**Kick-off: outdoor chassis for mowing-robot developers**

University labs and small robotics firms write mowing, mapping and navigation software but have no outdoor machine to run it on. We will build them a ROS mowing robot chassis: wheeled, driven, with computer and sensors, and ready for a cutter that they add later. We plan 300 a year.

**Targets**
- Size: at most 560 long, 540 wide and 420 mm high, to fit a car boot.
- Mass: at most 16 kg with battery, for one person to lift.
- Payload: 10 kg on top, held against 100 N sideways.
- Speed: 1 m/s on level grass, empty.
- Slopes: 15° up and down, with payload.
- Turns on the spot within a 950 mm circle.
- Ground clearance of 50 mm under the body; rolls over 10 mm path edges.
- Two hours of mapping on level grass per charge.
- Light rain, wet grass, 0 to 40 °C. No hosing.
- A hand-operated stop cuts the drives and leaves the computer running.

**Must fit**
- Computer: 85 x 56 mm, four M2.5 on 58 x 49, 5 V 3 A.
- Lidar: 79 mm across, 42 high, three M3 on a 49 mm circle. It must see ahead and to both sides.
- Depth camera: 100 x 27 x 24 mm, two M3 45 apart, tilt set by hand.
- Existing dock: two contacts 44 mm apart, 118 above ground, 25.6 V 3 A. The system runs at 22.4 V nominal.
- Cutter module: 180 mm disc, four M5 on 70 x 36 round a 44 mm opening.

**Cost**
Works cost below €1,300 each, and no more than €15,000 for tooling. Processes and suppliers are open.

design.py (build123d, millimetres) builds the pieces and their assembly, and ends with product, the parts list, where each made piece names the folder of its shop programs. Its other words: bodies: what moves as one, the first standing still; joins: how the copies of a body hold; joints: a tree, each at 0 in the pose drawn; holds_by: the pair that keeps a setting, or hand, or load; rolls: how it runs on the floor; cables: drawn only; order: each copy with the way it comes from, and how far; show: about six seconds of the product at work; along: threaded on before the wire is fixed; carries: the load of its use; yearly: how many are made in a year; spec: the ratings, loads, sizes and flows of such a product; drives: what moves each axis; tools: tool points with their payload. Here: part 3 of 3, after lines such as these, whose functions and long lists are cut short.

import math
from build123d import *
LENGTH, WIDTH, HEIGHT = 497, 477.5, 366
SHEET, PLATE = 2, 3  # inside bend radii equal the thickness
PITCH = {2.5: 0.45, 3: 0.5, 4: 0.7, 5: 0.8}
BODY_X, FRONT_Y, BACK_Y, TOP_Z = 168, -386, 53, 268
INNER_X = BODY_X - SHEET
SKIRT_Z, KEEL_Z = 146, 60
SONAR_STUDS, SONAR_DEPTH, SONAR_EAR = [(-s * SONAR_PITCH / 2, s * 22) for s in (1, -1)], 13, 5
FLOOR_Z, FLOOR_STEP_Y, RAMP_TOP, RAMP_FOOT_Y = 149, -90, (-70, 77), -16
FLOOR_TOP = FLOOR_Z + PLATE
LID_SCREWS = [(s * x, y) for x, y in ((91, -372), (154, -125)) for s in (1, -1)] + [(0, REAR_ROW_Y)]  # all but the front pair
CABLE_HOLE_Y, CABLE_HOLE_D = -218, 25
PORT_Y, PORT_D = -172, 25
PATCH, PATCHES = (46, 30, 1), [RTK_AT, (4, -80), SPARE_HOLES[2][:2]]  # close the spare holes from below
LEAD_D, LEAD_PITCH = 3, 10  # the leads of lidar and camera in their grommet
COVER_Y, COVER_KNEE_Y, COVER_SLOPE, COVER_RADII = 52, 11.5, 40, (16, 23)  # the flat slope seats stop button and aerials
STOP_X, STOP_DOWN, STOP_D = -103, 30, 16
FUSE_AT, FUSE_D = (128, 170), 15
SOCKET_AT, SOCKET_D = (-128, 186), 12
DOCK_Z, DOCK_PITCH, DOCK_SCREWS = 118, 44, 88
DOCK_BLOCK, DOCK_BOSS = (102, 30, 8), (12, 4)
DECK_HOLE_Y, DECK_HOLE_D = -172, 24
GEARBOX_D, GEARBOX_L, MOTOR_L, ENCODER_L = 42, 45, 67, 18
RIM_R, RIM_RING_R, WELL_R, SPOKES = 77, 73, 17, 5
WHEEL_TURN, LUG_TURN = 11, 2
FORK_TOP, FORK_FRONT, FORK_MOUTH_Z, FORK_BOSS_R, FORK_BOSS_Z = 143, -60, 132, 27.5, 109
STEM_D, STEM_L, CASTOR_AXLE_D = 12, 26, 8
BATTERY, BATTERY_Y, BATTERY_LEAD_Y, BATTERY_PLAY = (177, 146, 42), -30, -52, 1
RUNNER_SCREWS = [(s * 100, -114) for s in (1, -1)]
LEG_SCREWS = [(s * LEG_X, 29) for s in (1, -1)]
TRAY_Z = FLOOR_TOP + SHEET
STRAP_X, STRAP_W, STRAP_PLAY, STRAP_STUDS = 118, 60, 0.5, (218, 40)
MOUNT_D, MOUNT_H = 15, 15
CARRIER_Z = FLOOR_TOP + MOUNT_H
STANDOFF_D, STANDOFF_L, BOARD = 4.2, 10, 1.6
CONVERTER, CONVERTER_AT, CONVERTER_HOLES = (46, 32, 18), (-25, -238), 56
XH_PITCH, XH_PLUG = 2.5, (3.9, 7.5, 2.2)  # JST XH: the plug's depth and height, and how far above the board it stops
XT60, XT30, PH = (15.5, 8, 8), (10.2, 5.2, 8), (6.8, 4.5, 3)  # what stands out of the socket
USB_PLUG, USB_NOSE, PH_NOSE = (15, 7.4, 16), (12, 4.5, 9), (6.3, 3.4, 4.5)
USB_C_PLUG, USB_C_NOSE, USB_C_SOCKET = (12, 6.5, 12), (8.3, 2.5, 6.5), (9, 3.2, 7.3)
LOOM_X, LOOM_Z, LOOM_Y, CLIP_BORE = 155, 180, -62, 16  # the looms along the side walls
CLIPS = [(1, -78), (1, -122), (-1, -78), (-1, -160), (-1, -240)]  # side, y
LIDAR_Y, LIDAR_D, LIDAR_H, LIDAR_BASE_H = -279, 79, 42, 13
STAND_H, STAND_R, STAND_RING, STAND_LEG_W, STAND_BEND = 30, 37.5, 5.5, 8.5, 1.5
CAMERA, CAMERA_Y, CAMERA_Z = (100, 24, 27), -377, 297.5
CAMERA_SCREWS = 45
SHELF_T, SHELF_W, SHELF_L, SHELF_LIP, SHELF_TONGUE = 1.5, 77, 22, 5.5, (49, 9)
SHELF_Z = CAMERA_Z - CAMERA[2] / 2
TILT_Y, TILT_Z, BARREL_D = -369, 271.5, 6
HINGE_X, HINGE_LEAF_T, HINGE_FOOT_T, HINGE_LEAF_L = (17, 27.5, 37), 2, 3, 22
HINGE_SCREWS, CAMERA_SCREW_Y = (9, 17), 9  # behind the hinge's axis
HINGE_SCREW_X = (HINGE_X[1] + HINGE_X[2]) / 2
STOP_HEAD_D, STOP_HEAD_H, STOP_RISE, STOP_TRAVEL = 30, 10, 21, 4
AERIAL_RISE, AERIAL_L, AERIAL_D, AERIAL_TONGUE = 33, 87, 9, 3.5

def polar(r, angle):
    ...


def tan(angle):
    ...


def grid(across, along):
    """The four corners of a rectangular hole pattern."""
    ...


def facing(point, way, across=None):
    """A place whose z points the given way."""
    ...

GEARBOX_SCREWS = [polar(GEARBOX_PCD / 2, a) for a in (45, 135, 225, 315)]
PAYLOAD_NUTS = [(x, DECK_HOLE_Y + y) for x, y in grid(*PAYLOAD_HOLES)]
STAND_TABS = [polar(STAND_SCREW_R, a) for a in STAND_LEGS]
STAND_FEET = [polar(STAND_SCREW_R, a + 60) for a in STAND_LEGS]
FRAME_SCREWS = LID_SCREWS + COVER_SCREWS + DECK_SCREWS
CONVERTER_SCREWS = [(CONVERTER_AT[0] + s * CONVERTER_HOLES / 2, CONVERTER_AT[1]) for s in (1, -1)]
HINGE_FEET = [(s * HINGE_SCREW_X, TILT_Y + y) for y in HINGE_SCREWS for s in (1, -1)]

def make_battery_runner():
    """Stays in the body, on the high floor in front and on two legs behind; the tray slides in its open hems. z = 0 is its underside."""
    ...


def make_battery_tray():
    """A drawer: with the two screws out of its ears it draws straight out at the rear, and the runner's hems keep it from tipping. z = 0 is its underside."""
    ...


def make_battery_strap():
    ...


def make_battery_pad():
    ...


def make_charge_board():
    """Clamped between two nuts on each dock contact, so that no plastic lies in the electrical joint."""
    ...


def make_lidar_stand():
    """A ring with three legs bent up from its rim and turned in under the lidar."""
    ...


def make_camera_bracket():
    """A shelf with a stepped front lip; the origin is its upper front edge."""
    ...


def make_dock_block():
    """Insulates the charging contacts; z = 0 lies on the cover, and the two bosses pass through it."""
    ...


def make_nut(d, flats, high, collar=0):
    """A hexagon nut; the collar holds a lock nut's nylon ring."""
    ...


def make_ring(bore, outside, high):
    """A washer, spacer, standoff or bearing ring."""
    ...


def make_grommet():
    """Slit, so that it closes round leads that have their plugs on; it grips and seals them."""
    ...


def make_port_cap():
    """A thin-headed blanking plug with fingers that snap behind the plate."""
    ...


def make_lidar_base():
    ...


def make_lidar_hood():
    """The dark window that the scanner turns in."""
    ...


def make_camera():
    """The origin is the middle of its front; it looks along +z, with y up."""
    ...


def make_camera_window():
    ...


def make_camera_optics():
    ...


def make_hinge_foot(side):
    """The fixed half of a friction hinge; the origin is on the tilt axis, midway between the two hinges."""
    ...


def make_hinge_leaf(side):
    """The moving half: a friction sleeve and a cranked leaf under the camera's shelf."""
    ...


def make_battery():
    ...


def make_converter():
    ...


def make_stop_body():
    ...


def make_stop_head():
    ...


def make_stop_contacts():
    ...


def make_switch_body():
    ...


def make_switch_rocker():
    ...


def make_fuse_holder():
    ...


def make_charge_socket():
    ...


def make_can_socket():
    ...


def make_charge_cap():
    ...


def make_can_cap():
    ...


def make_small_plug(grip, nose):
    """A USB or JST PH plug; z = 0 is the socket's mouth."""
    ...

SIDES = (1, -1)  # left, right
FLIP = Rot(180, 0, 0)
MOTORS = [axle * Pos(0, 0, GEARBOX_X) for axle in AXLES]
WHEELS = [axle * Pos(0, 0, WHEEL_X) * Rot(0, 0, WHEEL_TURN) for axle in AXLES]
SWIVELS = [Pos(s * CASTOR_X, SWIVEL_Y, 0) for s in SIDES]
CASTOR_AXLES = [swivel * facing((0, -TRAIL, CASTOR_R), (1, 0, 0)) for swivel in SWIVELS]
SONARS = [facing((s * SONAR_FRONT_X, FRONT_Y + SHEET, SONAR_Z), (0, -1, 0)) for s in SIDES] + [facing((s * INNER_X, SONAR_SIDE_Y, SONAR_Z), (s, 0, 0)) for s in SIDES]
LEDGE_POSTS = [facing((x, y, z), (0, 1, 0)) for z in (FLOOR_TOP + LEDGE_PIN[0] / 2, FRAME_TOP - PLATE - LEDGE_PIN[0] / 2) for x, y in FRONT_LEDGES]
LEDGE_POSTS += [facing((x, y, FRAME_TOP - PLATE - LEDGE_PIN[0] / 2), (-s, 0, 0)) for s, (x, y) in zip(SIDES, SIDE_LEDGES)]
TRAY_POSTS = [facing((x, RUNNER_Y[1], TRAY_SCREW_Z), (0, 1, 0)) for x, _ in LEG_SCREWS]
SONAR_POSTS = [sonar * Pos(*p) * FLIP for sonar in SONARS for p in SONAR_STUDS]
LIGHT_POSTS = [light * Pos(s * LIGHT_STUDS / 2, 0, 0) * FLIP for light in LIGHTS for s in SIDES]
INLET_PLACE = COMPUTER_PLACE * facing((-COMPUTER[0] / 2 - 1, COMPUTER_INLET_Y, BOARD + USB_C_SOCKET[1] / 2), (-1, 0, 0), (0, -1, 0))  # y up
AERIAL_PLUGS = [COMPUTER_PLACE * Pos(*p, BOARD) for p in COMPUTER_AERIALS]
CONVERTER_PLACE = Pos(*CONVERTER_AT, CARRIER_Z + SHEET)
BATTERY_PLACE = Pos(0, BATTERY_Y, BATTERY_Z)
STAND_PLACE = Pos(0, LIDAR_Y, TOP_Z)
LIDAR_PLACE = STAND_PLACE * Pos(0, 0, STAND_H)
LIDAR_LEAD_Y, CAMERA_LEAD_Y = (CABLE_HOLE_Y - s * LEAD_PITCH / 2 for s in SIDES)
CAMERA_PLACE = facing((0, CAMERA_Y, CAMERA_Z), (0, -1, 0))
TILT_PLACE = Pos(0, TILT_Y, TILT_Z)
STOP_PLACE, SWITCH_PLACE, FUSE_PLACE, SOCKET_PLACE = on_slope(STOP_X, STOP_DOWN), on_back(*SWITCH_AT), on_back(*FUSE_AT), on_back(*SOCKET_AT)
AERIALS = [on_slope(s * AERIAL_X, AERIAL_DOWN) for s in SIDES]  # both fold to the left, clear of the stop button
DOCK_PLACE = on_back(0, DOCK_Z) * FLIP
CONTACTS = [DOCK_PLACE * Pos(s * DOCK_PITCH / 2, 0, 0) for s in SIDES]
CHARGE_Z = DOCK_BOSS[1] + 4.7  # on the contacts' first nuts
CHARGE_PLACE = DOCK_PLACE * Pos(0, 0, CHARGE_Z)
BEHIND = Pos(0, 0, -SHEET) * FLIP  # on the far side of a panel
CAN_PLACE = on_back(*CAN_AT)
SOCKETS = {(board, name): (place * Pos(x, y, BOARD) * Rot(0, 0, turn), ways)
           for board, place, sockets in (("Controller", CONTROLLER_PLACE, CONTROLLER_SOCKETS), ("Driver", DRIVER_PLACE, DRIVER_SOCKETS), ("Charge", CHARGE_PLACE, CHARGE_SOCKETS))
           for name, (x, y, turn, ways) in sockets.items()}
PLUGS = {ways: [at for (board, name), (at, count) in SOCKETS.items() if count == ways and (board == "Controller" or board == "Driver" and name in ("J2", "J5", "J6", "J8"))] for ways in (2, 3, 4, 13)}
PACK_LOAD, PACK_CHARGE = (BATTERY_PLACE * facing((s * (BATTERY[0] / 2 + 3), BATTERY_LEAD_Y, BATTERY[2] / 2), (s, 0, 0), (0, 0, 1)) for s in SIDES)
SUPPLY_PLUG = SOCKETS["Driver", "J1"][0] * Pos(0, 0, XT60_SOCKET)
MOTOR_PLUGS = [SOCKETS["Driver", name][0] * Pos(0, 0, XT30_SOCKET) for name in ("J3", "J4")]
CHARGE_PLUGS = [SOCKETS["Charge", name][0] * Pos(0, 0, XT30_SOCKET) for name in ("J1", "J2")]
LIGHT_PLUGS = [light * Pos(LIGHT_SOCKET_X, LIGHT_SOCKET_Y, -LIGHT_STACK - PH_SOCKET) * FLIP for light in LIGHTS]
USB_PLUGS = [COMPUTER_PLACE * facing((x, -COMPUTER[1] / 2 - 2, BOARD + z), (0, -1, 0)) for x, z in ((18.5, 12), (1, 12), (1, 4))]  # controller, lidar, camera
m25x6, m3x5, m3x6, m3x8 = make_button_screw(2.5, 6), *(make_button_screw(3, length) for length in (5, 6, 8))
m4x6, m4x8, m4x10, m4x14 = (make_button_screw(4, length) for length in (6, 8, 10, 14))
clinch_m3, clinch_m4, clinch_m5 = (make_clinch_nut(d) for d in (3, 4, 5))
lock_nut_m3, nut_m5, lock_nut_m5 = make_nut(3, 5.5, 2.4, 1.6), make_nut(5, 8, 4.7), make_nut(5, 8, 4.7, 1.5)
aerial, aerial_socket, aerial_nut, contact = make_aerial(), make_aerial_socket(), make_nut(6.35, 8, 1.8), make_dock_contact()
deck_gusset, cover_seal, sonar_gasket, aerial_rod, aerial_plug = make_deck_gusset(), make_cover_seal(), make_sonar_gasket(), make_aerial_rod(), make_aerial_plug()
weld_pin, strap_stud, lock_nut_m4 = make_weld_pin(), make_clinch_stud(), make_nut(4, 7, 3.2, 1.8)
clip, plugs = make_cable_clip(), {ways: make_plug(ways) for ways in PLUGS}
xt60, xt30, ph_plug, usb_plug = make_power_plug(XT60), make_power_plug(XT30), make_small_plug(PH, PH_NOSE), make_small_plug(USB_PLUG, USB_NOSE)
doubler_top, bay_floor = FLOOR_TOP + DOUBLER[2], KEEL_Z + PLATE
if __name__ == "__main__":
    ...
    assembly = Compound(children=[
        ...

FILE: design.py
        CONVERTER_PLACE * make_converter(),  # Converter-1
        *[Pos(*p, CARRIER_Z) * FLIP * clinch_m3 for p in CONVERTER_SCREWS],  # Converter nut
        *[Pos(*p, CARRIER_Z + 2 * SHEET) * m3x6 for p in CONVERTER_SCREWS],  # Converter screw
        Pos(0, 0, FLOOR_TOP) * make_battery_runner(),  # Battery runner-1
        *[Pos(*p, TRAY_Z) * clinch_m4 for p in RUNNER_SCREWS],  # Runner nut
        *[Pos(*p, FLOOR_Z) * FLIP * m4x8 for p in RUNNER_SCREWS],  # Runner screw
        *[Pos(*p, bay_floor + SHEET) * clinch_m4 for p in LEG_SCREWS],  # Leg nut
        *[Pos(*p, KEEL_Z) * FLIP * m4x8 for p in LEG_SCREWS],  # Leg screw
        Pos(0, 0, TRAY_Z) * make_battery_tray(),  # Battery tray-1
        *[at * BEHIND * clinch_m4 for at in TRAY_POSTS],  # Tray nut
        *[at * Pos(0, 0, PLATE) * m4x8 for at in TRAY_POSTS],  # Tray screw
        BATTERY_PLACE * make_battery(),  # Battery-1
        BATTERY_PLACE * Pos(0, 0, BATTERY[2]) * make_battery_pad(),  # Battery pad-1
        BATTERY_PLACE * make_battery_strap(),  # Battery strap-1
        *[BATTERY_PLACE * Pos(*p, -PLATE) * strap_stud for p in grid(*STRAP_STUDS)],  # Strap stud
        *[BATTERY_PLACE * Pos(*p, PLATE) * lock_nut_m4 for p in grid(*STRAP_STUDS)],  # Strap nut
        STOP_PLACE * make_stop_body(),  # Stop button body-1
        STOP_PLACE * make_stop_head(),  # Stop button head-1
        STOP_PLACE * make_stop_contacts(),  # Stop button contacts-1
        STOP_PLACE * BEHIND * make_ring(STOP_D, STOP_D + 4, 4),  # Stop button nut-1
        SWITCH_PLACE * make_switch_body(),  # Main switch body-1
        SWITCH_PLACE * make_switch_rocker(),  # Main switch rocker-1
        FUSE_PLACE * make_fuse_holder(),  # Fuse holder-1
        FUSE_PLACE * BEHIND * make_nut(FUSE_D, 18, 4),  # Fuse holder nut-1
        SOCKET_PLACE * make_charge_socket(),  # Charge socket-1
        SOCKET_PLACE * BEHIND * make_nut(SOCKET_D, 14, 4.3),  # Charge socket nut-1
        SOCKET_PLACE * make_charge_cap(),  # Charge socket cap-1
        CAN_PLACE * make_can_socket(),  # CAN socket-1
        CAN_PLACE * BEHIND * make_nut(SOCKET_D, 15, 2.5),  # CAN socket nut-1
        CAN_PLACE * make_can_cap(),  # CAN socket cap-1
        *[facing((s * INNER_X, y, LOOM_Z), (-s, 0, 0)) * clip for s, y in CLIPS],  # Cable clip
        *[at * plugs[2] for at in PLUGS[2]],  # Two-way plug
        *[at * plugs[3] for at in PLUGS[3]],  # Three-way plug
        *[at * plugs[4] for at in PLUGS[4]],  # Four-way plug
        *[at * plugs[13] for at in PLUGS[13]],  # Thirteen-way plug
        *[at * xt60 for at in (SUPPLY_PLUG, PACK_LOAD)],  # XT60 plug
        *[at * xt30 for at in (*MOTOR_PLUGS, *CHARGE_PLUGS, PACK_CHARGE)],  # XT30 plug
        *[at * ph_plug for at in LIGHT_PLUGS],  # Light plug
        *[at * usb_plug for at in USB_PLUGS],  # USB plug
        INLET_PLACE * make_small_plug(USB_C_PLUG, USB_C_NOSE),  # Computer supply plug-1
        *[at * aerial_plug for at in AERIAL_PLUGS],  # Aerial plug
        *[at * aerial_socket for at in AERIALS],  # Aerial socket
        *[at * aerial_nut for at in AERIALS],  # Aerial nut
        *[at * aerial for at in AERIALS],  # Aerial
        *[at * aerial_rod for at in AERIALS],  # Aerial rod
        DOCK_PLACE * make_dock_block(),  # Dock block-1
        *[DOCK_PLACE * Pos(s * DOCK_SCREWS / 2, 0, SHEET) * clinch_m4 for s in SIDES],  # Dock nut
        *[DOCK_PLACE * Pos(s * DOCK_SCREWS / 2, 0, -DOCK_BLOCK[2]) * FLIP * m4x14 for s in SIDES],  # Dock screw
        *[at * Pos(0, 0, -DOCK_BLOCK[2]) * contact for at in CONTACTS],  # Dock contact
        *[at * Pos(0, 0, DOCK_BOSS[1]) * nut_m5 for at in CONTACTS],  # Contact nut
        CHARGE_PLACE * make_charge_board(),  # Charge board-1
        *[at * Pos(0, 0, CHARGE_Z + BOARD) * lock_nut_m5 for at in CONTACTS],  # Contact lock nut
        Pos(0, CABLE_HOLE_Y, TOP_Z) * make_grommet(),  # Grommet-1
        Pos(0, PORT_Y, TOP_Z) * make_port_cap(),  # Port cap-1
        STAND_PLACE * make_lidar_stand(),  # Lidar stand-1
        *[STAND_PLACE * Pos(*p) * BEHIND * m3x5 for p in STAND_FEET],  # Stand screw
        LIDAR_PLACE * make_lidar_base(),  # Lidar base-1
        LIDAR_PLACE * make_lidar_hood(),  # Lidar hood-1
        *[LIDAR_PLACE * Pos(*p, -PLATE) * FLIP * m3x8 for p in STAND_TABS],  # Lidar screw
        TILT_PLACE * make_hinge_foot(1),  # Left hinge foot-1
        TILT_PLACE * make_hinge_foot(-1),  # Right hinge foot-1
        TILT_PLACE * make_hinge_leaf(1),  # Left hinge leaf-1
        TILT_PLACE * make_hinge_leaf(-1),  # Right hinge leaf-1
        *[Pos(*p, TOP_Z) * BEHIND * m3x5 for p in HINGE_FEET[:2]],  # Hinge screw
        *[Pos(*p, TOP_Z) * BEHIND * m3x8 for p in HINGE_FEET[2:]],  # Rear hinge screw
        Pos(0, CAMERA_Y, SHELF_Z) * make_camera_bracket(),  # Camera bracket-1
        CAMERA_PLACE * make_camera(),  # Depth camera-1
        CAMERA_PLACE * make_camera_window(),  # Camera window-1
        CAMERA_PLACE * make_camera_optics(),  # Camera optics-1
        *[Pos(s * CAMERA_SCREWS / 2, TILT_Y + CAMERA_SCREW_Y, SHELF_Z - SHELF_T - HINGE_LEAF_T) * FLIP * m3x8 for s in SIDES],  # Camera screw
    ])


def copies(name, count, first=1):
    return [f"{name}-{k}" for k in range(first, first + count)]


def of_side(side, *names):
    """The copies on the left (0) or right (1) side; (name, n) where each side has n."""
    kinds = [name if isinstance(name, tuple) else (name, 1) for name in names]
    return [copy for name, count in kinds for copy in copies(name, count, side * count + 1)]


def spot(place, x=0, y=0, z=0):
    return tuple(round(v, 2) for v in (place * Pos(x, y, z)).position)


def thread(d, start, end, male=False, pitch=None):
    return {"male": male, "d": d, "pitch": pitch or PITCH[d], "from": list(start), "to": list(end)}


def made(folder, material, finish, **more):
    return {"folder": folder, "material": material, "finish": finish, **more}


def bought(name, material, finish, grams, *threads, **more):
    return {"bought": name, "material": material, "finish": finish, "grams": grams, **({"threads": list(threads)} if threads else {}), **more}


def put(names, way=None, travel=20, **more):
    return {"put": [names] if isinstance(names, str) else names, **({"from": list(way), "travel": travel} if way else {}), **more}


def cable(d, colour, *corners, first_on="chassis"):
    """A lead along straight runs through the corners, with bends of 3.5 diameters."""
    points = [Vector(*p) for p in corners]
    ways = [(b - a).normalized() for a, b in zip(points, points[1:])]
    through = [(points[0], ways[0])]
    for point, before, after in zip(points[1:], ways, ways[1:]):
        reach = 3.5 * d * tan(before.get_angle(after) / 2)
        through += [(point - before * reach, before), (point + after * reach, after)]
    through.append((points[-1], ways[-1]))
    return {"d": d, "finish": f"{colour} plastic",
            "through": [["chassis" if k else first_on, [round(v, 2) for v in point], [round(v, 3) for v in way]] for k, (point, way) in enumerate(through)]}


def plug(board, name, lane, aside=0):
    """The last two corners of a lead that comes down from the height lane into a board's socket."""
    x, y, z = spot(SOCKETS[board, name][0], aside)
    return (x, y, lane), (x, y, z + XH_PLUG[2])


def loom(side, out, up, to_y):
    """The two ends of a lead's run through the clips on a side wall."""
    return [(side * (LOOM_X + out), y, LOOM_Z + up) for y in (LOOM_Y, to_y)]


def into(place, size, x=0, lead=14):
    """The last two corners of a lead into the back of a plug."""
    return spot(place, x, 0, size[2] + lead), spot(place, x, 0, size[2])


def drop(place, size, lane, x=0):
    """The same for an upright plug, from the height lane."""
    return lifted(spot(place, x, 0, size[2]), lane)[::-1]


def usb(k, lane, lead=12):
    """The last three corners of a lead into one of the computer's USB sockets."""
    corner, end = into(USB_PLUGS[k], USB_PLUG, lead=lead)
    return (*corner[:2], lane), corner, end


def lifted(point, lane):
    """A lead that leaves straight up or down to the height lane."""
    return point, (*point[:2], lane)


def motor_lead(side, y, lane):
    return lifted(spot(MOTORS[side], SIDES[side] * y, GEARBOX_D / 2 + 2, -GEARBOX_L - MOTOR_L - ENCODER_L / 2), lane)


def converter_lead(x, behind, lane):
    """The last three corners of a lead that comes down from the height lane into the converter's back."""
    return (*lifted(spot(CONVERTER_PLACE, x, behind, 8), lane)[::-1], spot(CONVERTER_PLACE, x, CONVERTER[1] / 2, 8))


def tab(place, x, y, depth, lead=16):
    """The last two corners of a lead onto the tab of a panel part."""
    return spot(place, x, y, -depth - lead), spot(place, x, y, -depth)


def sonar_lead(k, lane):
    start, out = tab(SONARS[k], 0, 0, SONAR_DEPTH, 14)[::-1]
    return cable(2.5, "black", start, out, (*out[:2], lane), *plug("Controller", f"J{5 + k}", lane))


def charge_leads(s, colour):
    """One pole, from the charge socket to the charge board and from there to the pack."""
    start, out = tab(SOCKET_PLACE, -3.5 * s, 0, 18.5, 10 + 2 * s)[::-1]
    inlet, outlet = into(CHARGE_PLUGS[0], XT30, 2.5 * s, 9 + 2 * s), into(CHARGE_PLUGS[1], XT30, 2.5 * s, 54 + 3 * s)
    return (cable(1.8, colour, start, out, (-140, out[1], 168), (-140, out[1], inlet[0][2]), *inlet),
            cable(1.8, colour, *outlet[::-1], (-139 - 2 * s, -60 - 3 * s, 135), *into(PACK_CHARGE, XT30, 2.5 * s, 39.5 + 2 * s)))


ALU, WHITE, STAINLESS = "aluminium 5052-H32", "white paint", "stainless steel"
GEARMOTOR = "planetary gear motor 42 mm, 24 V 60 W, 27:1, 117 rpm, 3.7 N m, with 500-line encoder"
CASTOR = "shrouded swivel castor 125 x 38, stem M12, ball bearings, 100 kg"
BLUE = "#2348b8 plastic"
LIDAR, DEPTH_CAMERA = "lidar LSLidar M10P, 5 V 2 W", "depth camera Orbbec Gemini Pro, USB 5 V 2.5 W"
RDK = "single-board computer RDK X3 4 GB, 5 V 3 A"
STOP = "emergency stop button 16 mm, 30 mm low head, twist release, 1 NC, 5 A"
ROCKER = "snap-in rocker switch, round 23 mm, splash-proof, on-off, 20 A 24 V DC"
FUSE = "panel fuse holder 6.3 x 32, splash-proof, with fuse 15 A"
CHARGE = "DC barrel socket, panel 5.5 x 2.5, M12, 30 V 5 A, with rubber cap"
CAN = "panel socket GX12, 5 pins, 3 A, with rubber cap"
WAYS = {2: "Two", 3: "Three", 4: "Four", 13: "Thirteen"}

PIGTAIL = "RP-SMA bulkhead socket with nut, on a U.FL pigtail"
AERIAL = "Wi-Fi aerial 2.4 and 5 GHz, RP-SMA, with friction knuckle"
HINGES = {"Left": "miniature torque hinge, left, 0.15 N m", "Right": "miniature torque hinge, right, 0.15 N m"}
# Screws carry a thread-locking patch.
FASTENERS = {
    "ISO7380 M2.5x6": ["Computer screw"],
    "ISO7380 M3x5": ["Stand screw", "Hinge screw"],
    "ISO7380 M3x6": ["Board screw", "Converter screw"],
    "ISO7380 M3x8": ["Camera screw", "Lidar screw", "Rear hinge screw"],
    "ISO7380 M4x6": ["Carrier screw"],
    "ISO7380 M4x8": ["Cover screw", "Top screw", "Mount screw", "Runner screw", "Leg screw", "Tray screw"],
    "ISO7380 M4x10": ["Gearbox screw"],
    "ISO7380 M4x14": ["Dock screw"],
    "ISO7380 M5x8": ["Cutter screw"],
    "ISO7380 M5x10": ["Bracket screw"],
    "ISO7380 M5x12": ["Doubler screw"],
    "ISO4762 M4x10": ["Deck screw"],
    "ISO4762 M4x12": ["Housing screw", "Wheel screw"],
    "ISO7089 M4": ["Mount washer"],
    "ISO10511 M3": ["Sensor nut", "Light nut"],
    "ISO10511 M4": ["Strap nut"],
    "ISO7040 M5": ["Contact lock nut"],
    "ISO4032 M5": ["Contact nut"],
    "ISO7040 M12": ["Stem nut"],
    "ISO7089 M12": ["Stem washer"],
    "CLINCH M3": ["Converter nut"],
    "CLINCH M4": ["Lip nut", "Runner nut", "Leg nut", "Tray nut", "Dock nut"],
    "CLINCH M5": ["Doubler nut", "Cutter nut", "Bracket nut", "Payload nut"],
    "STUD M4x12": ["Strap stud"],
    "STANDOFF M4x5": ["Frame standoff"],
    "STANDOFF M3x10": ["Board standoff"],
    "STANDOFF M2.5x10": ["Computer standoff"]}
CLINCHED = {
    "Top frame-1": copies("Frame standoff", len(FRAME_SCREWS)),
    "Floor-1": copies("Lip nut", 3) + copies("Cutter nut", 4),
    "Castor doubler-1": copies("Doubler nut", 4),
    "Left motor bracket-1": copies("Bracket nut", 4),
    "Right motor bracket-1": copies("Bracket nut", 4, 5),
    "Battery runner-1": copies("Runner nut", 2) + copies("Leg nut", 2) + copies("Tray nut", 2),
    "Battery tray-1": copies("Strap stud", 4),
    "Board carrier-1": copies("Board standoff", 8) + copies("Computer standoff", 4) + copies("Converter nut", 2),
    "Rear cover-1": copies("Dock nut", 2),
    "Deck-1": copies("Payload nut", len(PAYLOAD_NUTS))}
NAMES = ("left", "right")
ABOVE, BELOW, AHEAD, ASTERN = (0, 0, 1), (0, 0, -1), (0, -1, 0), (0, 1, 0)
OUTWARD, INWARD = [(s, 0, 0) for s in SIDES], [(-s, 0, 0) for s in SIDES]
SLOPE_OUT = (0, *(round(v, 4) for v in polar(1, 90 - COVER_SLOPE)))
SLOPE_IN = tuple(-v for v in SLOPE_OUT)
CASTOR_FIXED = ("Castor stem", "Swivel inner ring")
CASTOR_FORK = ("Castor fork", "Swivel outer ring", "Castor axle", ("Castor cap", 2), ("Castor inner ring", 2))
CASTOR_WHEEL = ("Castor wheel", "Castor tyre", ("Castor outer ring", 2))


def drive_steps(k):
    """One side's gearmotor, bearing housing and hub."""
    out, bracket, name = OUTWARD[k], f"{NAMES[k].capitalize()} motor bracket-1", NAMES[k]
    inner, outer = (of_side(2 * k + n, "Hub bearing outer ring", "Hub bearing inner ring") for n in (0, 1))
    return [
        {"group": f"{name} drive", "steps": [
            put(bracket), put(CLINCHED[bracket], ABOVE), put(of_side(k, "Gearbox", "Motor", "Encoder", "Output shaft"), INWARD[k], 60),
            put(of_side(k, ("Gearbox screw", 4)), out), put(of_side(k, "Key"), (0, *(round(v, 4) for v in (SIDES[k] * polar(1, WHEEL_TURN)[0], polar(1, WHEEL_TURN)[1]))))]},
        put(f"@{name} drive", path=[[-SIDES[k] * 32, 0, 0], [0, 0, 110], [0, 120, 0]]),
        put(of_side(k, ("Bracket screw", 4)), BELOW),
        {"group": f"{name} housing", "steps": [
            put(of_side(k, "Bearing housing")), put(inner, out, 32), put(of_side(k, "Bearing spacer"), out, 25), put(outer, out),
            put(of_side(k, "Circlip"), out), put(of_side(k, "Shaft seal"), out), put(of_side(k, "Hub"), out, 35), put(of_side(k, "Snap ring"), INWARD[k])]},
        put(f"@{name} housing", out, 35), put(of_side(k, ("Housing screw", 4)), out, 35)]


def wheel_steps(k):
    return [
        {"group": f"{NAMES[k]} wheel", "steps": [put(of_side(k, "Rim")), put(of_side(k, ("Wheel sleeve", SPOKES)), INWARD[k]), put(of_side(k, "Tyre"), OUTWARD[k], 60)]},
        put(f"@{NAMES[k]} wheel", OUTWARD[k], 40), put(of_side(k, "Wheel ring"), OUTWARD[k], 35), put(of_side(k, ("Wheel screw", SPOKES)), OUTWARD[k], 45)]


def wall_steps(k):
    """One side's ultrasonic sensor and light."""
    return [
        put(f"Sensor gasket-{3 + k}", INWARD[k]), put(f"Ultrasonic sensor-{3 + k}", INWARD[k]), put(copies("Sensor nut", 2, 5 + 2 * k), INWARD[k]),
        *(put(of_side(k, name), INWARD[k]) for name in ("Diffuser", ("Light spacer", 2), "Light board", ("Light nut", 2)))]


product = {
    "name": "ROS mowing robot developer chassis",
    "yearly": 300,
    "pieces": {
        "Shell": made("shell", ALU, WHITE),
        "Floor": made("floor", ALU, WHITE),
        "Top frame": made("top_frame", ALU, WHITE),
        "Top gasket": made("top_gasket", "foam", "grey foam"),
        "Blanking patch": made("blanking_patch", "rubber EPDM", "black rubber"),
        "Top plate": made("top_plate", ALU, WHITE),
        "Rear cover": made("rear_cover", ALU, WHITE),
        "Cover seal": made("cover_seal", "foam", "grey foam"),
        "Deck": made("deck", ALU, WHITE),
        "Deck rib": made("deck_rib", ALU, WHITE),
        "Deck gusset": made("deck_gusset", ALU, WHITE),
        "Castor doubler": made("castor_doubler", ALU, "aluminium"),
        "Cutter plate": made("cutter_plate", ALU, WHITE),
        "Left motor bracket": made("left_motor_bracket", "mild steel S235", "zinc steel"),
        "Right motor bracket": made("right_motor_bracket", "mild steel S235", "zinc steel"),
        "Bearing housing": made("bearing_housing", "aluminium 6061-T6", "aluminium"),
        "Hub": made("hub", "stainless steel 303", STAINLESS),
        "Bearing spacer": made("bearing_spacer", "stainless steel 303", STAINLESS),
        "Rim": made("rim", "ASA", "#d8dadc paint", inside="black plastic"),
        "Tyre": made("tyre", "rubber NR", "black rubber"),
        "Wheel ring": made("wheel_ring", "stainless steel 304", STAINLESS),
        "Battery runner": made("battery_runner", ALU, "aluminium"),
        "Battery tray": made("battery_tray", ALU, "aluminium"),
        "Battery strap": made("battery_strap", ALU, "aluminium"),
        "Battery pad": made("battery_pad", "foam", "black foam"),
        "Board carrier": made("board_carrier", ALU, "aluminium"),
        "Controller board": made("controller_board", "FR4", "green"),
        "Driver board": made("driver_board", "FR4", "green"),
        "Light board": made("light_board", "FR4", "white"),
        "Charge board": made("charge_board", "FR4", "green"),
        "Diffuser": made("diffuser", "acrylic", "#3df08c plastic"),
        "Sensor gasket": made("sensor_gasket", "foam", "grey foam"),
        "Lidar stand": made("lidar_stand", "steel DC01", "black paint"),
        "Camera bracket": made("camera_bracket", "steel DC01", "black paint"),
        "Dock block": made("dock_block", "acetal (POM)", "black plastic"),
        "Dock contact": made("dock_contact", "brass C360", "nickel"),
        "Gearbox": bought(GEARMOTOR, "steel", "blackened steel", 400, *(thread(4, (*p, 0), (*p, -8)) for p in GEARBOX_SCREWS)),
        "Motor": bought(GEARMOTOR, "zinc steel", "zinc steel", 480),
        "Encoder": bought(GEARMOTOR, "ABS", "black plastic", 30),
        "Output shaft": bought(GEARMOTOR, "steel C45", "steel", 30),
        "Key": bought("parallel key DIN6885 A 3 x 3 x 16, steel C45", "steel C45", "bright steel", 1.1),
        "Hub bearing outer ring": {"bought": "BEARING 6903"},
        "Hub bearing inner ring": {"bought": "BEARING 6903"},
        "Circlip": bought("bore circlip DIN 472 30 x 1.2, groove 31.4 x 1.3", "spring steel", "blackened spring steel", 2, flexible=True),
        "Snap ring": bought("shaft snap ring SW 17 x 1.2, groove 16.4 x 1.3", "spring steel", "blackened spring steel", 0.9, flexible=True),
        "Shaft seal": bought("rotary shaft seal 20 x 30 x 5, type A, nbr", "rubber", "black rubber", 4.5),
        "Wheel sleeve": bought("compression limiter for M4, 6 x 4.3 x 4, knurled, for a 5.8 hole", "stainless steel", STAINLESS, 0.4),
        "Castor stem": bought(CASTOR, "zinc steel", "zinc steel", 69, thread(STEM_D, (0, 0, FLOOR_Z + 2), (0, 0, FLOOR_Z + STEM_L), True, 1.75)),
        "Swivel inner ring": bought(CASTOR, "bearing steel 100Cr6", "steel", 14),
        "Swivel outer ring": bought(CASTOR, "bearing steel 100Cr6", "steel", 30),
        "Castor fork": bought(CASTOR, "PA6-GF30", BLUE, 255),
        "Castor cap": bought(CASTOR, "PA6", BLUE, 6),
        "Castor axle": bought(CASTOR, "zinc steel", "zinc steel", 23),
        "Castor inner ring": bought(CASTOR, "bearing steel 100Cr6", "steel", 4),
        "Castor outer ring": bought(CASTOR, "bearing steel 100Cr6", "steel", 8),
        "Castor wheel": bought(CASTOR, "PA6", "black plastic", 95),
        "Castor tyre": bought(CASTOR, "TPU", "black rubber", 235),
        "Weld stud": bought("weld stud M3 x 12, ISO 13918 PT, aluminium AlMg3", ALU, "aluminium", 0.25, thread(3, (0, 0, 2), (0, 0, 12), True)),
        "Weld pin": bought("weld pin 3 x 8, ISO 13918 UT, aluminium AlMg3", ALU, "aluminium", 0.17),
        "Ultrasonic sensor": bought("sealed ultrasonic sensor module, two heads, trigger and echo, 5 V 15 mA", "ABS", "white plastic", 30),
        "Light spacer": bought("round spacer M3 x 3, bore 3.2, outside 6, nylon", "PA6", "white plastic", 0.1),
        "Rubber mount": bought("rubber buffer mount 15 x 15 M4, two tapped holes", "rubber and zinc steel", "black rubber", 7,
                               thread(4, (0, 0, 0), (0, 0, 5)), thread(4, (0, 0, MOUNT_H), (0, 0, MOUNT_H - 5))),
        "Computer": bought(RDK, "FR4", "#16351f plastic", 22),
        "Computer ports": bought(RDK, "tinned steel", "steel", 16),
        "Computer heat sink": bought(RDK, "aluminium", "#d9702a paint", 20),
        "Computer header": bought(RDK, "PBT", "black plastic", 3),
        "Computer inlet": bought(RDK, "tinned steel", "steel", 0.5),
        "Converter": bought("potted DC-DC converter module, 24 V to 5 V 5 A, short-circuit proof", "aluminium", "aluminium", 55),
        "Battery": bought("LiFePO4 battery pack 22.4 V 6 Ah, 15 A, with protection board and thermistor, XT60 load and XT30 charge socket", "steel case", "#24272b paint", 1720),
        "Stop button body": bought(STOP, "PA6", "black plastic", 5, thread(STOP_D, (0, 0, -9.5), (0, 0, -0.5), True, 1)),
        "Stop button head": bought(STOP, "PA6", "#d8261c plastic", 6),
        "Stop button contacts": bought(STOP, "PA6", "grey plastic", 5),
        "Stop button nut": bought(STOP, "PA6", "grey plastic", 1.5, thread(STOP_D, (0, 0, 0), (0, 0, 4), False, 1)),
        "Main switch body": bought(ROCKER, "PA6", "black plastic", 6),
        "Main switch rocker": bought(ROCKER, "PC", "black plastic", 2.5),
        "Fuse holder": bought(FUSE, "bakelite", "black plastic", 14, thread(FUSE_D, (0, 0, -12), (0, 0, 0), True, 1)),
        "Fuse holder nut": bought(FUSE, "PA6", "black plastic", 1, thread(FUSE_D, (0, 0, 0), (0, 0, 4), False, 1)),
        "Charge socket": bought(CHARGE, "PA6-GF30", "black plastic", 2.6, thread(SOCKET_D, (0, 0, -14), (0, 0, 0), True, 1)),
        "Charge socket nut": bought(CHARGE, "brass", "nickel", 2, thread(SOCKET_D, (0, 0, 0), (0, 0, 4.3), False, 1)),
        "Charge socket cap": bought(CHARGE, "rubber", "black rubber", 0.6),
        "CAN socket cap": bought(CAN, "rubber", "black rubber", 0.7),
        "CAN socket": bought(CAN, "zinc", "nickel", 5, thread(SOCKET_D, (0, 0, -9), (0, 0, 0), True, 1)),
        "CAN socket nut": bought(CAN, "zinc", "nickel", 1.4, thread(SOCKET_D, (0, 0, 0), (0, 0, 2.5), False, 1)),
        "Cable clip": bought("self-adhesive cable clip for a 16 mm loom", "PA6", "black plastic", 1.6),
        **{f"{word}-way plug": bought(f"crimp plug JST XHP-{ways} on its cable, 3 A", "PA6", "white plastic", round(0.1 * ways, 1)) for ways, word in WAYS.items()},
        "XT60 plug": bought("power plug XT60 on its leads, 30 A", "PA6", "yellow plastic", 3.4),
        "XT30 plug": bought("power plug XT30 on its leads, 15 A", "PA6", "yellow plastic", 1),
        "Light plug": bought("crimp plug JST PHR-2 on its cable, 2 A", "PA6", "white plastic", 0.1),
        "USB plug": bought("moulded USB-A plug on its cable", "PVC", "black plastic", 4),
        "Computer supply plug": bought("moulded right-angle USB-C plug on its cable, 5 A", "PVC", "black plastic", 2),
        "Aerial plug": bought("U.FL plug on its cable", "brass", "gold", 0.1),
        "Aerial socket": bought(PIGTAIL, "brass", "gold", 4, thread(6.35, (0, 0, -SHEET), (0, 0, 8), True, 0.706)),
        "Aerial nut": bought(PIGTAIL, "brass", "blackened steel", 0.4, thread(6.35, (0, 0, 0), (0, 0, 1.8), False, 0.706)),
        "Aerial": bought(AERIAL, "PC", "black plastic", 4, thread(6.35, (0, 0, 2), (0, 0, 9), False, 0.706)),
        "Aerial rod": bought(AERIAL, "TPE", "black plastic", 5),
        "Grommet": bought("slit sealing grommet for two 3 mm cables, hole 25, panel 2", "rubber", "black rubber", 3),
        "Port cap": bought("snap-in hole plug for a 25 mm hole, 2 mm panel", "PA6", "#2a2f38 plastic", 1.3, flexible=True),
        "Lidar base": bought(LIDAR, "aluminium", "#1c1d1f paint", 110, *(thread(3, (*p, 0), (*p, 6)) for p in STAND_TABS)),
        "Lidar hood": bought(LIDAR, "PC", "#08090a plastic", 90),
        "Depth camera": bought(DEPTH_CAMERA, "aluminium", "#2b2d30 paint", 80, *(
            thread(3, (x, -CAMERA[2] / 2, z), (x, 6 - CAMERA[2] / 2, z)) for x in (CAMERA_SCREWS / 2, -CAMERA_SCREWS / 2) for z in [CAMERA_Y - TILT_Y - CAMERA_SCREW_Y])),
        "Camera window": bought(DEPTH_CAMERA, "acrylic", "#0c0d0e plastic", 1),
        "Camera optics": bought(DEPTH_CAMERA, "glass", "#6c7378 plastic", 2),
        **{f"{side} hinge foot": bought(name, "steel", "blackened steel", 6, *(
            thread(3, (s * HINGE_SCREW_X, y, TOP_Z - TILT_Z), (s * HINGE_SCREW_X, y, TOP_Z - TILT_Z + HINGE_FOOT_T)) for y in HINGE_SCREWS)) for s, (side, name) in zip(SIDES, HINGES.items())},
        **{f"{side} hinge leaf": bought(name, "spring steel", "blackened steel", 4) for side, name in HINGES.items()},
        **{name: {"bought": size, "finish": STAINLESS} for size, names in FASTENERS.items() for name in names}},
    "bodies": {
        "chassis": ["Shell-1"],
        **{f"{NAMES[k]} wheel": of_side(k, "Output shaft", "Key", "Hub", ("Hub bearing inner ring", 2), "Bearing spacer", "Snap ring",
                                        "Rim", "Tyre", ("Wheel sleeve", SPOKES), "Wheel ring", ("Wheel screw", SPOKES)) for k in (0, 1)},
        **{f"{NAMES[k]} fork": of_side(k, *CASTOR_FORK) for k in (0, 1)},
        **{f"{NAMES[k]} castor wheel": of_side(k, *CASTOR_WHEEL) for k in (0, 1)},
        "camera": ["Depth camera-1", "Camera window-1", "Camera optics-1", "Camera bracket-1", "Left hinge leaf-1", "Right hinge leaf-1", *copies("Camera screw", 2)],
        **{f"{NAMES[k]} aerial rod": of_side(k, "Aerial rod") for k in (0, 1)},
        "stop head": ["Stop button head-1"],
        "rocker": ["Main switch rocker-1"]},
    "joins": [
        ["Floor-1", "Shell-1", "weld"], ["Top frame-1", "Shell-1", "weld"], *([rib, "Deck-1", "weld"] for rib in copies("Deck rib", 2) + copies("Deck gusset", 2)),  # TIG, stitched, and run through beside the castors; the body's seams are then sealed
        *([stud, "Shell-1", "weld"] for stud in copies("Weld stud", len(SONAR_POSTS + LIGHT_POSTS)) + copies("Weld pin", len(LEDGE_POSTS))),  # capacitor discharge
        *([nut, sheet, "press"] for sheet, nuts in CLINCHED.items() for nut in nuts),
        *([*of_side(k, a, b), how] for k in (0, 1) for a, b, how in (
            ("Shaft seal", "Bearing housing", "press"), ("Circlip", "Bearing housing", "snap"), ("Snap ring", "Hub", "snap"), ("Tyre", "Rim", "glue"))),
        *([part, f"{seat}-{k + 1}", "press"] for k in (0, 1) for parts, seat in ((("Hub bearing inner ring", 2), "Hub"), (("Wheel sleeve", SPOKES), "Rim")) for part in of_side(k, parts)),
        *([part, "Shell-1", "glue"] for part in copies("Cover seal", 2) + copies("Diffuser", 2)),
        *([cap, "Computer-1", "press"] for cap in copies("Aerial plug", 2)), *([f"Computer {part}-1", "Computer-1", "solder"] for part in ("ports", "header", "inlet")),
        *([f"{socket} cap-1", f"{socket}-1", "press"] for socket in ("Charge socket", "CAN socket")),
        *([clip, "Shell-1", "glue"] for clip in copies("Cable clip", len(CLIPS))),
        *([patch, "Top plate-1", "glue"] for patch in copies("Blanking patch", len(PATCHES))), ["Top gasket-1", "Top frame-1", "glue"],
        ["Battery pad-1", "Battery strap-1", "glue"], ["Computer heat sink-1", "Computer-1", "glue"],
        ["Grommet-1", "Top plate-1", "snap"], ["Port cap-1", "Top plate-1", "snap"], ["Main switch body-1", "Rear cover-1", "snap"]],
    "joints": [
        *({"name": f"{NAMES[k]} drive", "type": "hinge", "on": "chassis", "moves": f"{NAMES[k]} wheel", "at": spot(WHEELS[k]), "axis": [1, 0, 0]} for k in (0, 1)),
        *({"name": f"{NAMES[k]} swivel", "type": "hinge", "on": "chassis", "moves": f"{NAMES[k]} fork", "at": spot(SWIVELS[k], z=FORK_TOP), "axis": [0, 0, 1]} for k in (0, 1)),
        *({"name": f"{NAMES[k]} castor", "type": "hinge", "on": f"{NAMES[k]} fork", "moves": f"{NAMES[k]} castor wheel", "at": spot(CASTOR_AXLES[k]), "axis": [1, 0, 0]} for k in (0, 1)),
        {"name": "camera tilt", "type": "hinge", "on": "chassis", "moves": "camera", "at": spot(TILT_PLACE), "axis": [1, 0, 0], "range": [-20, 35], "holds_by": ["Left hinge foot-1", "Left hinge leaf-1"]},  # both hinges hold it
        *({"name": f"{NAMES[k]} aerial", "type": "hinge", "on": "chassis", "moves": f"{NAMES[k]} aerial rod", "at": spot(AERIALS[k], z=AERIAL_RISE),
           "axis": [0, *(round(-v, 4) for v in polar(1, -COVER_SLOPE))], "range": [0, 90], "holds_by": of_side(k, "Aerial", "Aerial rod")} for k in (0, 1)),
        {"name": "stop button", "type": "slide", "on": "chassis", "moves": "stop head", "at": spot(STOP_PLACE, z=STOP_RISE), "axis": SLOPE_IN, "range": [0, STOP_TRAVEL], "holds_by": ["Stop button body-1", "Stop button head-1"]},
        {"name": "main switch", "type": "hinge", "on": "chassis", "moves": "rocker", "at": spot(SWITCH_PLACE), "axis": [-1, 0, 0], "range": [0, 20], "holds_by": ["Main switch body-1", "Main switch rocker-1"]}],
    # Rated at 3.4 A; the driver's comparators hold each motor to 3.8 A, driving or braking, as 4.7 would come near to rearing the laden robot. The speed is that at 22.4 V.
    # A wheel needs 2.4 N m to climb 20 deg of grass empty, 3.4 for 15 deg with the payload, and 1.9 to speed both up at 1 m/s2.
    # Going down, grip sets the limit: at a friction of 0.6 the tyres hold 13 deg empty and 9 deg with the payload on the deck, so those are the working slopes.
    # The firmware refuses steeper ground by its inertial sensor, ramps at 1 m/s2, and runs at 0.5 m/s at most in reverse or with a payload.
    "drives": [{"joint": f"{NAMES[k]} drive", "by": of_side(k, "Gearbox", "Output shaft"), "rated": 3.7, "peak": 4, "speed": 650, "brake": False} for k in (0, 1)],
    "tools": [{"on": "Deck-1", "at": [0, DECK_HOLE_Y, HEIGHT], "payload_kg": 10}],
    "rolls": {"along": [0, -1, 0], "wheels": [[f"{NAMES[k]} {joint}", f"{tyre}-{k + 1}"] for joint, tyre in (("drive", "Tyre"), ("castor", "Castor tyre")) for k in (0, 1)]},
    "carries": [{"on": ["Deck-1"], "newtons": 100}],
    # Rails
    #   VM     22.4 V, 15 A: pack, 15 A fuse, main switch, driver J1; the return goes straight back to the pack
    #          at most 7.6 A for the drives, 3 for a cutter, 1.3 for the converter, 1 for options and 0.1 for the coils: 13 A
    #   RUN    22.4 V, 0.06 A: VM through the stop button's closed contact (driver J2) and a transistor that the controller switches and 26.9 V blocks;
    #          it holds in the two motor relays, feeds the cutter relay's coil and frees the bridges' commands, so the button cuts each drive twice
    #   +5V    5 A: converter, fed from driver J6; it stays on when the stop button is pressed
    #   +3V3   0.15 A: the controller's own regulator
    #   charge 25.6 V, 3 A: socket or dock contacts, each through its own diode on the charge board, then a 5 A fuse, to the pack's charge port; no contact is live from inside
    # Loads
    #   left, right motor     a 35 A MOSFET bridge and a 16 A changeover relay each, driver J3 and J4, 2 x 1 mm2. Stopped, switched off or flat, the relay puts the motor
    #                         across 1 ohm: it brakes without any supply, and on the working slopes then creeps at under 0.1 m/s. There is no holding brake
    #   left, right encoder   controller J4 and J3, timer inputs, four cores
    #   bridge commands       controller J2 to driver J5, thirteen cores, with the four shunts, VM and the stop button's state; after a stop it waits for a new start command
    #   cutter, not fitted    driver J7, an XT30 socket beside the cutter's opening, through a 5 A fuse and a relay of its own that the stop button drops
    #   ultrasonic sensors    controller J5 to J8, four cores each
    #   lights                controller J9 and J10, switched by one transistor, 5 V 0.12 A each
    #   options               CAN from controller J12 and fused 22.4 V 1 A from driver J8, to the socket in the rear cover
    #   computer              5 V 3 A, its USB sensors included, into its USB-C socket; USB to controller J11, lidar and camera; two aerial pigtails, tied into the right loom
    # Leads go onto the tabs of fuse, switch and stop button with push-on sleeves, and those to pack, rear cover and top plate are 150 longer than drawn, so that these can be laid aside
    "cables": [
        cable(2.8, "red", *into(PACK_LOAD, XT60, -3.6, 28.5)[::-1], *tab(FUSE_PLACE, 0, 3.5, 41)),
        cable(2.8, "red", *tab(FUSE_PLACE, 0, -3.5, 41, 12)[::-1], *tab(SWITCH_PLACE, 0, 3.5, 25, 28)),
        cable(2.8, "red", *tab(SWITCH_PLACE, 0, -3.5, 25, 40)[::-1], *loom(1, -4, 4, -138), (130, -150, 222), *drop(SUPPLY_PLUG, XT60, 222, 3.6)),
        cable(2.8, "black", *into(PACK_LOAD, XT60, 3.6)[::-1], (113.5, -72, 204), (100, -130, 217), *drop(SUPPLY_PLUG, XT60, 217, -3.6)),
        *charge_leads(1, "red"), *charge_leads(-1, "black"),
        *(cable(1.6, "yellow", *tab(STOP_PLACE, 4 * s, 0, 34, 7)[::-1], (STOP_X + 4 * s, s - 40, 212 + s), (100, s - 60, 212 + s), (122, -120, 212 + s), *plug("Driver", "J2", 212 + s, -1.25 * s)) for s in SIDES),
        cable(5, "black", *motor_lead(0, -5, 134), (LOOM_X - 3, -18, 134), (LOOM_X - 3, -18, LOOM_Z - 3), loom(1, -3, -3, -185)[1], (LOOM_X - 12, -190, 221), *drop(MOTOR_PLUGS[0], XT30, 221)),
        cable(5, "black", *motor_lead(1, -5, 143), (LOOM_X + 3, 10, 143), (LOOM_X + 3, 10, LOOM_Z + 2), loom(1, 3, 2, -208)[1], (LOOM_X - 15, -212, 221), *drop(MOTOR_PLUGS[1], XT30, 221)),
        cable(3.5, "grey", *motor_lead(0, 5, 137), (-LOOM_X - 3, 18, 137), (-LOOM_X - 3, 18, LOOM_Z + 2), loom(-1, 3, 2, -278)[1], (-128, -284, 224), (-80, -290, 224), *plug("Controller", "J4", 224)),
        cable(3.5, "grey", *motor_lead(1, 5, 128), (2 - LOOM_X, -12, 128), (2 - LOOM_X, -12, LOOM_Z - 3), loom(-1, -2, -3, -268)[1], (-135, -282, 208), (-40, -288, 208), *plug("Controller", "J3", 208)),
        cable(3, "blue", *tab(CAN_PLACE, 0, 2, 13, 25)[::-1], *loom(-1, -3, 3, -256), (-130, -266, 186), (-100, -310, 200), (-60, -330, 215), *plug("Controller", "J12", 215)),
        cable(2.5, "red", *tab(CAN_PLACE, 0, -2, 13, 25)[::-1], (-120, -66, 220), (113, -120, 228), *plug("Driver", "J8", 228)),
        cable(5, "grey", *plug("Driver", "J5", 212)[::-1], *plug("Controller", "J2", 212)),
        cable(3.5, "black", *plug("Driver", "J6", 209)[::-1], (80, -180, 209), *converter_lead(14, 34, 209)),
        cable(3.5, "red", *converter_lead(-14, 34, 208)[::-1], *lifted(spot(INLET_PLACE, 0, USB_C_PLUG[1] / 2, 8), 208)[::-1]),
        cable(3, "red", *converter_lead(-6, 30, 202)[::-1], *plug("Controller", "J1", 202)),
        cable(3, "black", *plug("Controller", "J11", 215)[::-1], *usb(0, 215)),
        cable(LEAD_D, "black", spot(LIDAR_PLACE, 0, LIDAR_D / 2, 4), (0, LIDAR_LEAD_Y, TOP_Z + STAND_H + 4), (0, LIDAR_LEAD_Y, 244), (0, -115, 244), (-92, -115, 244), *usb(1, 244)),
        cable(LEAD_D, "black", spot(CAMERA_PLACE, -25, 0, -CAMERA[1]), (-25, -338, CAMERA_Z), (-48, -305, 272), (-48, -252, 272), (-22, CAMERA_LEAD_Y - 6, 281), (0, CAMERA_LEAD_Y, 281),
              (0, CAMERA_LEAD_Y, 250), (0, -135, 250), (-75, -135, 250), *usb(2, 250, 19), first_on="camera"),
        *(sonar_lead(k, 232) for k in range(len(SONARS))),
        *(cable(1.2, colour, *into(LIGHT_PLUGS[k], PH, s)[::-1], (SIDES[k] * 108, s - 285, 238 + s), *plug("Controller", f"J{9 + k}", 238 + s, -1.25 * s))
          for k in (0, 1) for s, colour in zip(SIDES, ("red", "black"))),
        *(cable(1.2, "black", *tab(AERIALS[k], 0, 0, 11, 10)[::-1], (-135 - 4 * k, -30, 226), *loom(-1, 2 * k - 1, 6.5, -135 - 6 * k), *lifted(spot(AERIAL_PLUGS[k], z=2.5), 190)[::-1]) for k in (0, 1))],
    "order": [
        {"group": "floor", "steps": [put("Floor-1"), put(copies("Cutter nut", 4), ABOVE), put(copies("Lip nut", 3), AHEAD)]},
        {"group": "frame", "steps": [put("Top frame-1"), put(CLINCHED["Top frame-1"], BELOW)]},
        put("Shell-1"),
        put(copies("Weld stud", 4) + copies("Weld pin", 4), ASTERN),
        *(put(copies("Weld stud", 2, 5 + 2 * k) + copies("Weld stud", 2, 9 + 2 * k) + copies("Weld pin", 1, 5 + k), INWARD[k]) for k in (0, 1)),
        put("@floor", BELOW, 100), put("@frame", ABOVE),
        *drive_steps(0), *drive_steps(1),
        {"group": "doubler", "steps": [put("Castor doubler-1"), put(CLINCHED["Castor doubler-1"], ABOVE)]},
        put("@doubler", path=[[0, 0, 20], [0, 375, 0]]), put(copies("Doubler screw", 4), BELOW),
        put(copies("Rubber mount", 4), ABOVE, 120), put(copies("Mount washer", 4), BELOW), put(copies("Mount screw", 4), BELOW),
        *(put(of_side(k, *CASTOR_FIXED, *CASTOR_FORK, *CASTOR_WHEEL), BELOW, 40) for k in (0, 1)),
        put(copies("Stem washer", 2), ABOVE, 30), put(copies("Stem nut", 2), ABOVE, 30),
        put("Cutter plate-1", BELOW), put(copies("Cutter screw", 4), BELOW),
        *wheel_steps(0), *wheel_steps(1),
        {"group": "runner", "steps": [put("Battery runner-1"), put(copies("Runner nut", 2) + copies("Leg nut", 2), ABOVE, 10), put(copies("Tray nut", 2), AHEAD, 10)]},
        put("@runner", path=[[0, 0, 30], [0, 190, 0]]), put(copies("Runner screw", 2) + copies("Leg screw", 2), BELOW),
        put(copies("Sensor gasket", 2), ASTERN), put(copies("Ultrasonic sensor", 2), ASTERN), put(copies("Sensor nut", 4), ASTERN), *wall_steps(0), *wall_steps(1),
        put(copies("Cable clip", 2), INWARD[0]), put(copies("Cable clip", 3, 3), INWARD[1]),
        {"group": "electronics", "steps": [
            put("Board carrier-1"), put(CLINCHED["Board carrier-1"], BELOW), put(["Controller board-1", "Driver board-1", "Converter-1"], ABOVE),
            put(["Computer-1", "Computer ports-1", "Computer heat sink-1", "Computer header-1", "Computer inlet-1"], ABOVE),
            put(copies("Board screw", 8) + copies("Computer screw", 4) + copies("Converter screw", 2), ABOVE)]},
        put("@electronics", ABOVE, 110), put(copies("Carrier screw", 4), ABOVE),
        put([copy for ways, word in WAYS.items() for copy in copies(f"{word}-way plug", len(PLUGS[ways]))], ABOVE),
        put(["XT60 plug-1", *copies("XT30 plug", 2)], ABOVE), *(put(of_side(k, "Light plug"), INWARD[k]) for k in (0, 1)),
        put("USB plug-1", AHEAD, 12), put("Computer supply plug-1", OUTWARD[1], 8),
        put("Top gasket-1", ABOVE), *(put(of_side(k, "Cover seal"), INWARD[k]) for k in (0, 1)),
        # The pack draws out again with only the rear cover off. Pack and rear cover are plugged in through the open top.
        {"group": "strap", "steps": [put("Battery strap-1"), put("Battery pad-1", BELOW, 50)]},
        {"group": "battery", "steps": [
            put("Battery tray-1"), put(copies("Strap stud", 4), BELOW),
            put("Battery-1", ABOVE), put("@strap", ABOVE, 50), put(copies("Strap nut", 4), ABOVE)]},
        put("@battery", ASTERN, 180), put(copies("Tray screw", 2), ASTERN),
        put("XT60 plug-2", OUTWARD[0]), put("XT30 plug-5", OUTWARD[1]),
        {"group": "rear cover", "steps": [
            put("Rear cover-1"), put(copies("Dock nut", 2), AHEAD), put("Dock block-1", ASTERN), put(copies("Dock screw", 2), ASTERN), put(copies("Dock contact", 2), ASTERN, 35),
            put(copies("Contact nut", 2), AHEAD), put("Charge board-1", AHEAD), put(copies("Contact lock nut", 2), AHEAD), put(copies("XT30 plug", 2, 3), AHEAD),
            put(["Main switch body-1", "Main switch rocker-1"], ASTERN, 30), put(["Fuse holder-1", "Charge socket-1", "CAN socket-1"], ASTERN, 50),
            put(["Fuse holder nut-1", "Charge socket nut-1", "CAN socket nut-1"], AHEAD, 50), put(["Charge socket cap-1", "CAN socket cap-1"], ASTERN),
            put(["Stop button body-1", "Stop button head-1"], SLOPE_OUT), put("Stop button nut-1", SLOPE_IN), put("Stop button contacts-1", SLOPE_IN),
            put(copies("Aerial socket", 2), SLOPE_IN), put(copies("Aerial nut", 2), SLOPE_OUT), *(put(of_side(k, "Aerial", "Aerial rod"), SLOPE_OUT) for k in (0, 1))]},
        put("@rear cover", ASTERN, 90), put(copies("Cover screw", 3), ASTERN), put(copies("Top screw", 2, len(LID_SCREWS) + 1), ABOVE), put(copies("Aerial plug", 2), ABOVE, 100),
        {"group": "lidar", "steps": [put("Lidar stand-1"), put(["Lidar base-1", "Lidar hood-1"], ABOVE), put(copies("Lidar screw", 3), BELOW, 40)]},
        {"group": "camera", "steps": [
            put(["Depth camera-1", "Camera window-1", "Camera optics-1"]), put("Camera bracket-1", BELOW),
            *(put([f"{side} hinge foot-1", f"{side} hinge leaf-1"], BELOW) for side in HINGES), put(copies("Camera screw", 2), BELOW)]},
        {"group": "top", "steps": [
            put("Top plate-1"), put(copies("Blanking patch", len(PATCHES)), BELOW), put(["Grommet-1", "Port cap-1"], ABOVE),
            put("@lidar", ABOVE), put(copies("Stand screw", 3), BELOW), put("@camera", ABOVE), put(copies("Hinge screw", 2) + copies("Rear hinge screw", 2), BELOW)]},
        put(copies("USB plug", 2, 2), AHEAD, 12),  # lidar and camera, with the top plate held beside the opening
        put("@top", ABOVE), put(copies("Top screw", len(LID_SCREWS)), ABOVE),
        {"group": "deck", "steps": [put("Deck-1"), put(CLINCHED["Deck-1"], BELOW), *(put(of_side(k, "Deck rib", "Deck gusset"), INWARD[k], 40) for k in (0, 1))]},
        put("@deck", ABOVE, 90), put(copies("Deck screw", 4), ABOVE, 110)],
    "show": [
        {"light": True, "move": {"camera tilt": 20, "left aerial": 90, "right aerial": 90}, "seconds": 0.8},
        {"move": {"roll": -400}, "seconds": 1.4},
        {"move": {"left swivel": 180, "right swivel": -180, "camera tilt": 0}, "seconds": 1},
        {"move": {"roll": 500}, "seconds": 2.2},
        {"move": {"left swivel": 360, "right swivel": -360}, "seconds": 0.8}],
    "spec": {
        "size": [WIDTH, LENGTH, HEIGHT],
        "grams": 14000,
        "loads": [{"on": "Deck-1", "newtons": 100, "way": [1, 0, 0], "at": [0, DECK_HOLE_Y, HEIGHT]}],  # the payload at 1 g sideways
        "volts": 22.4, "watts": 170}}
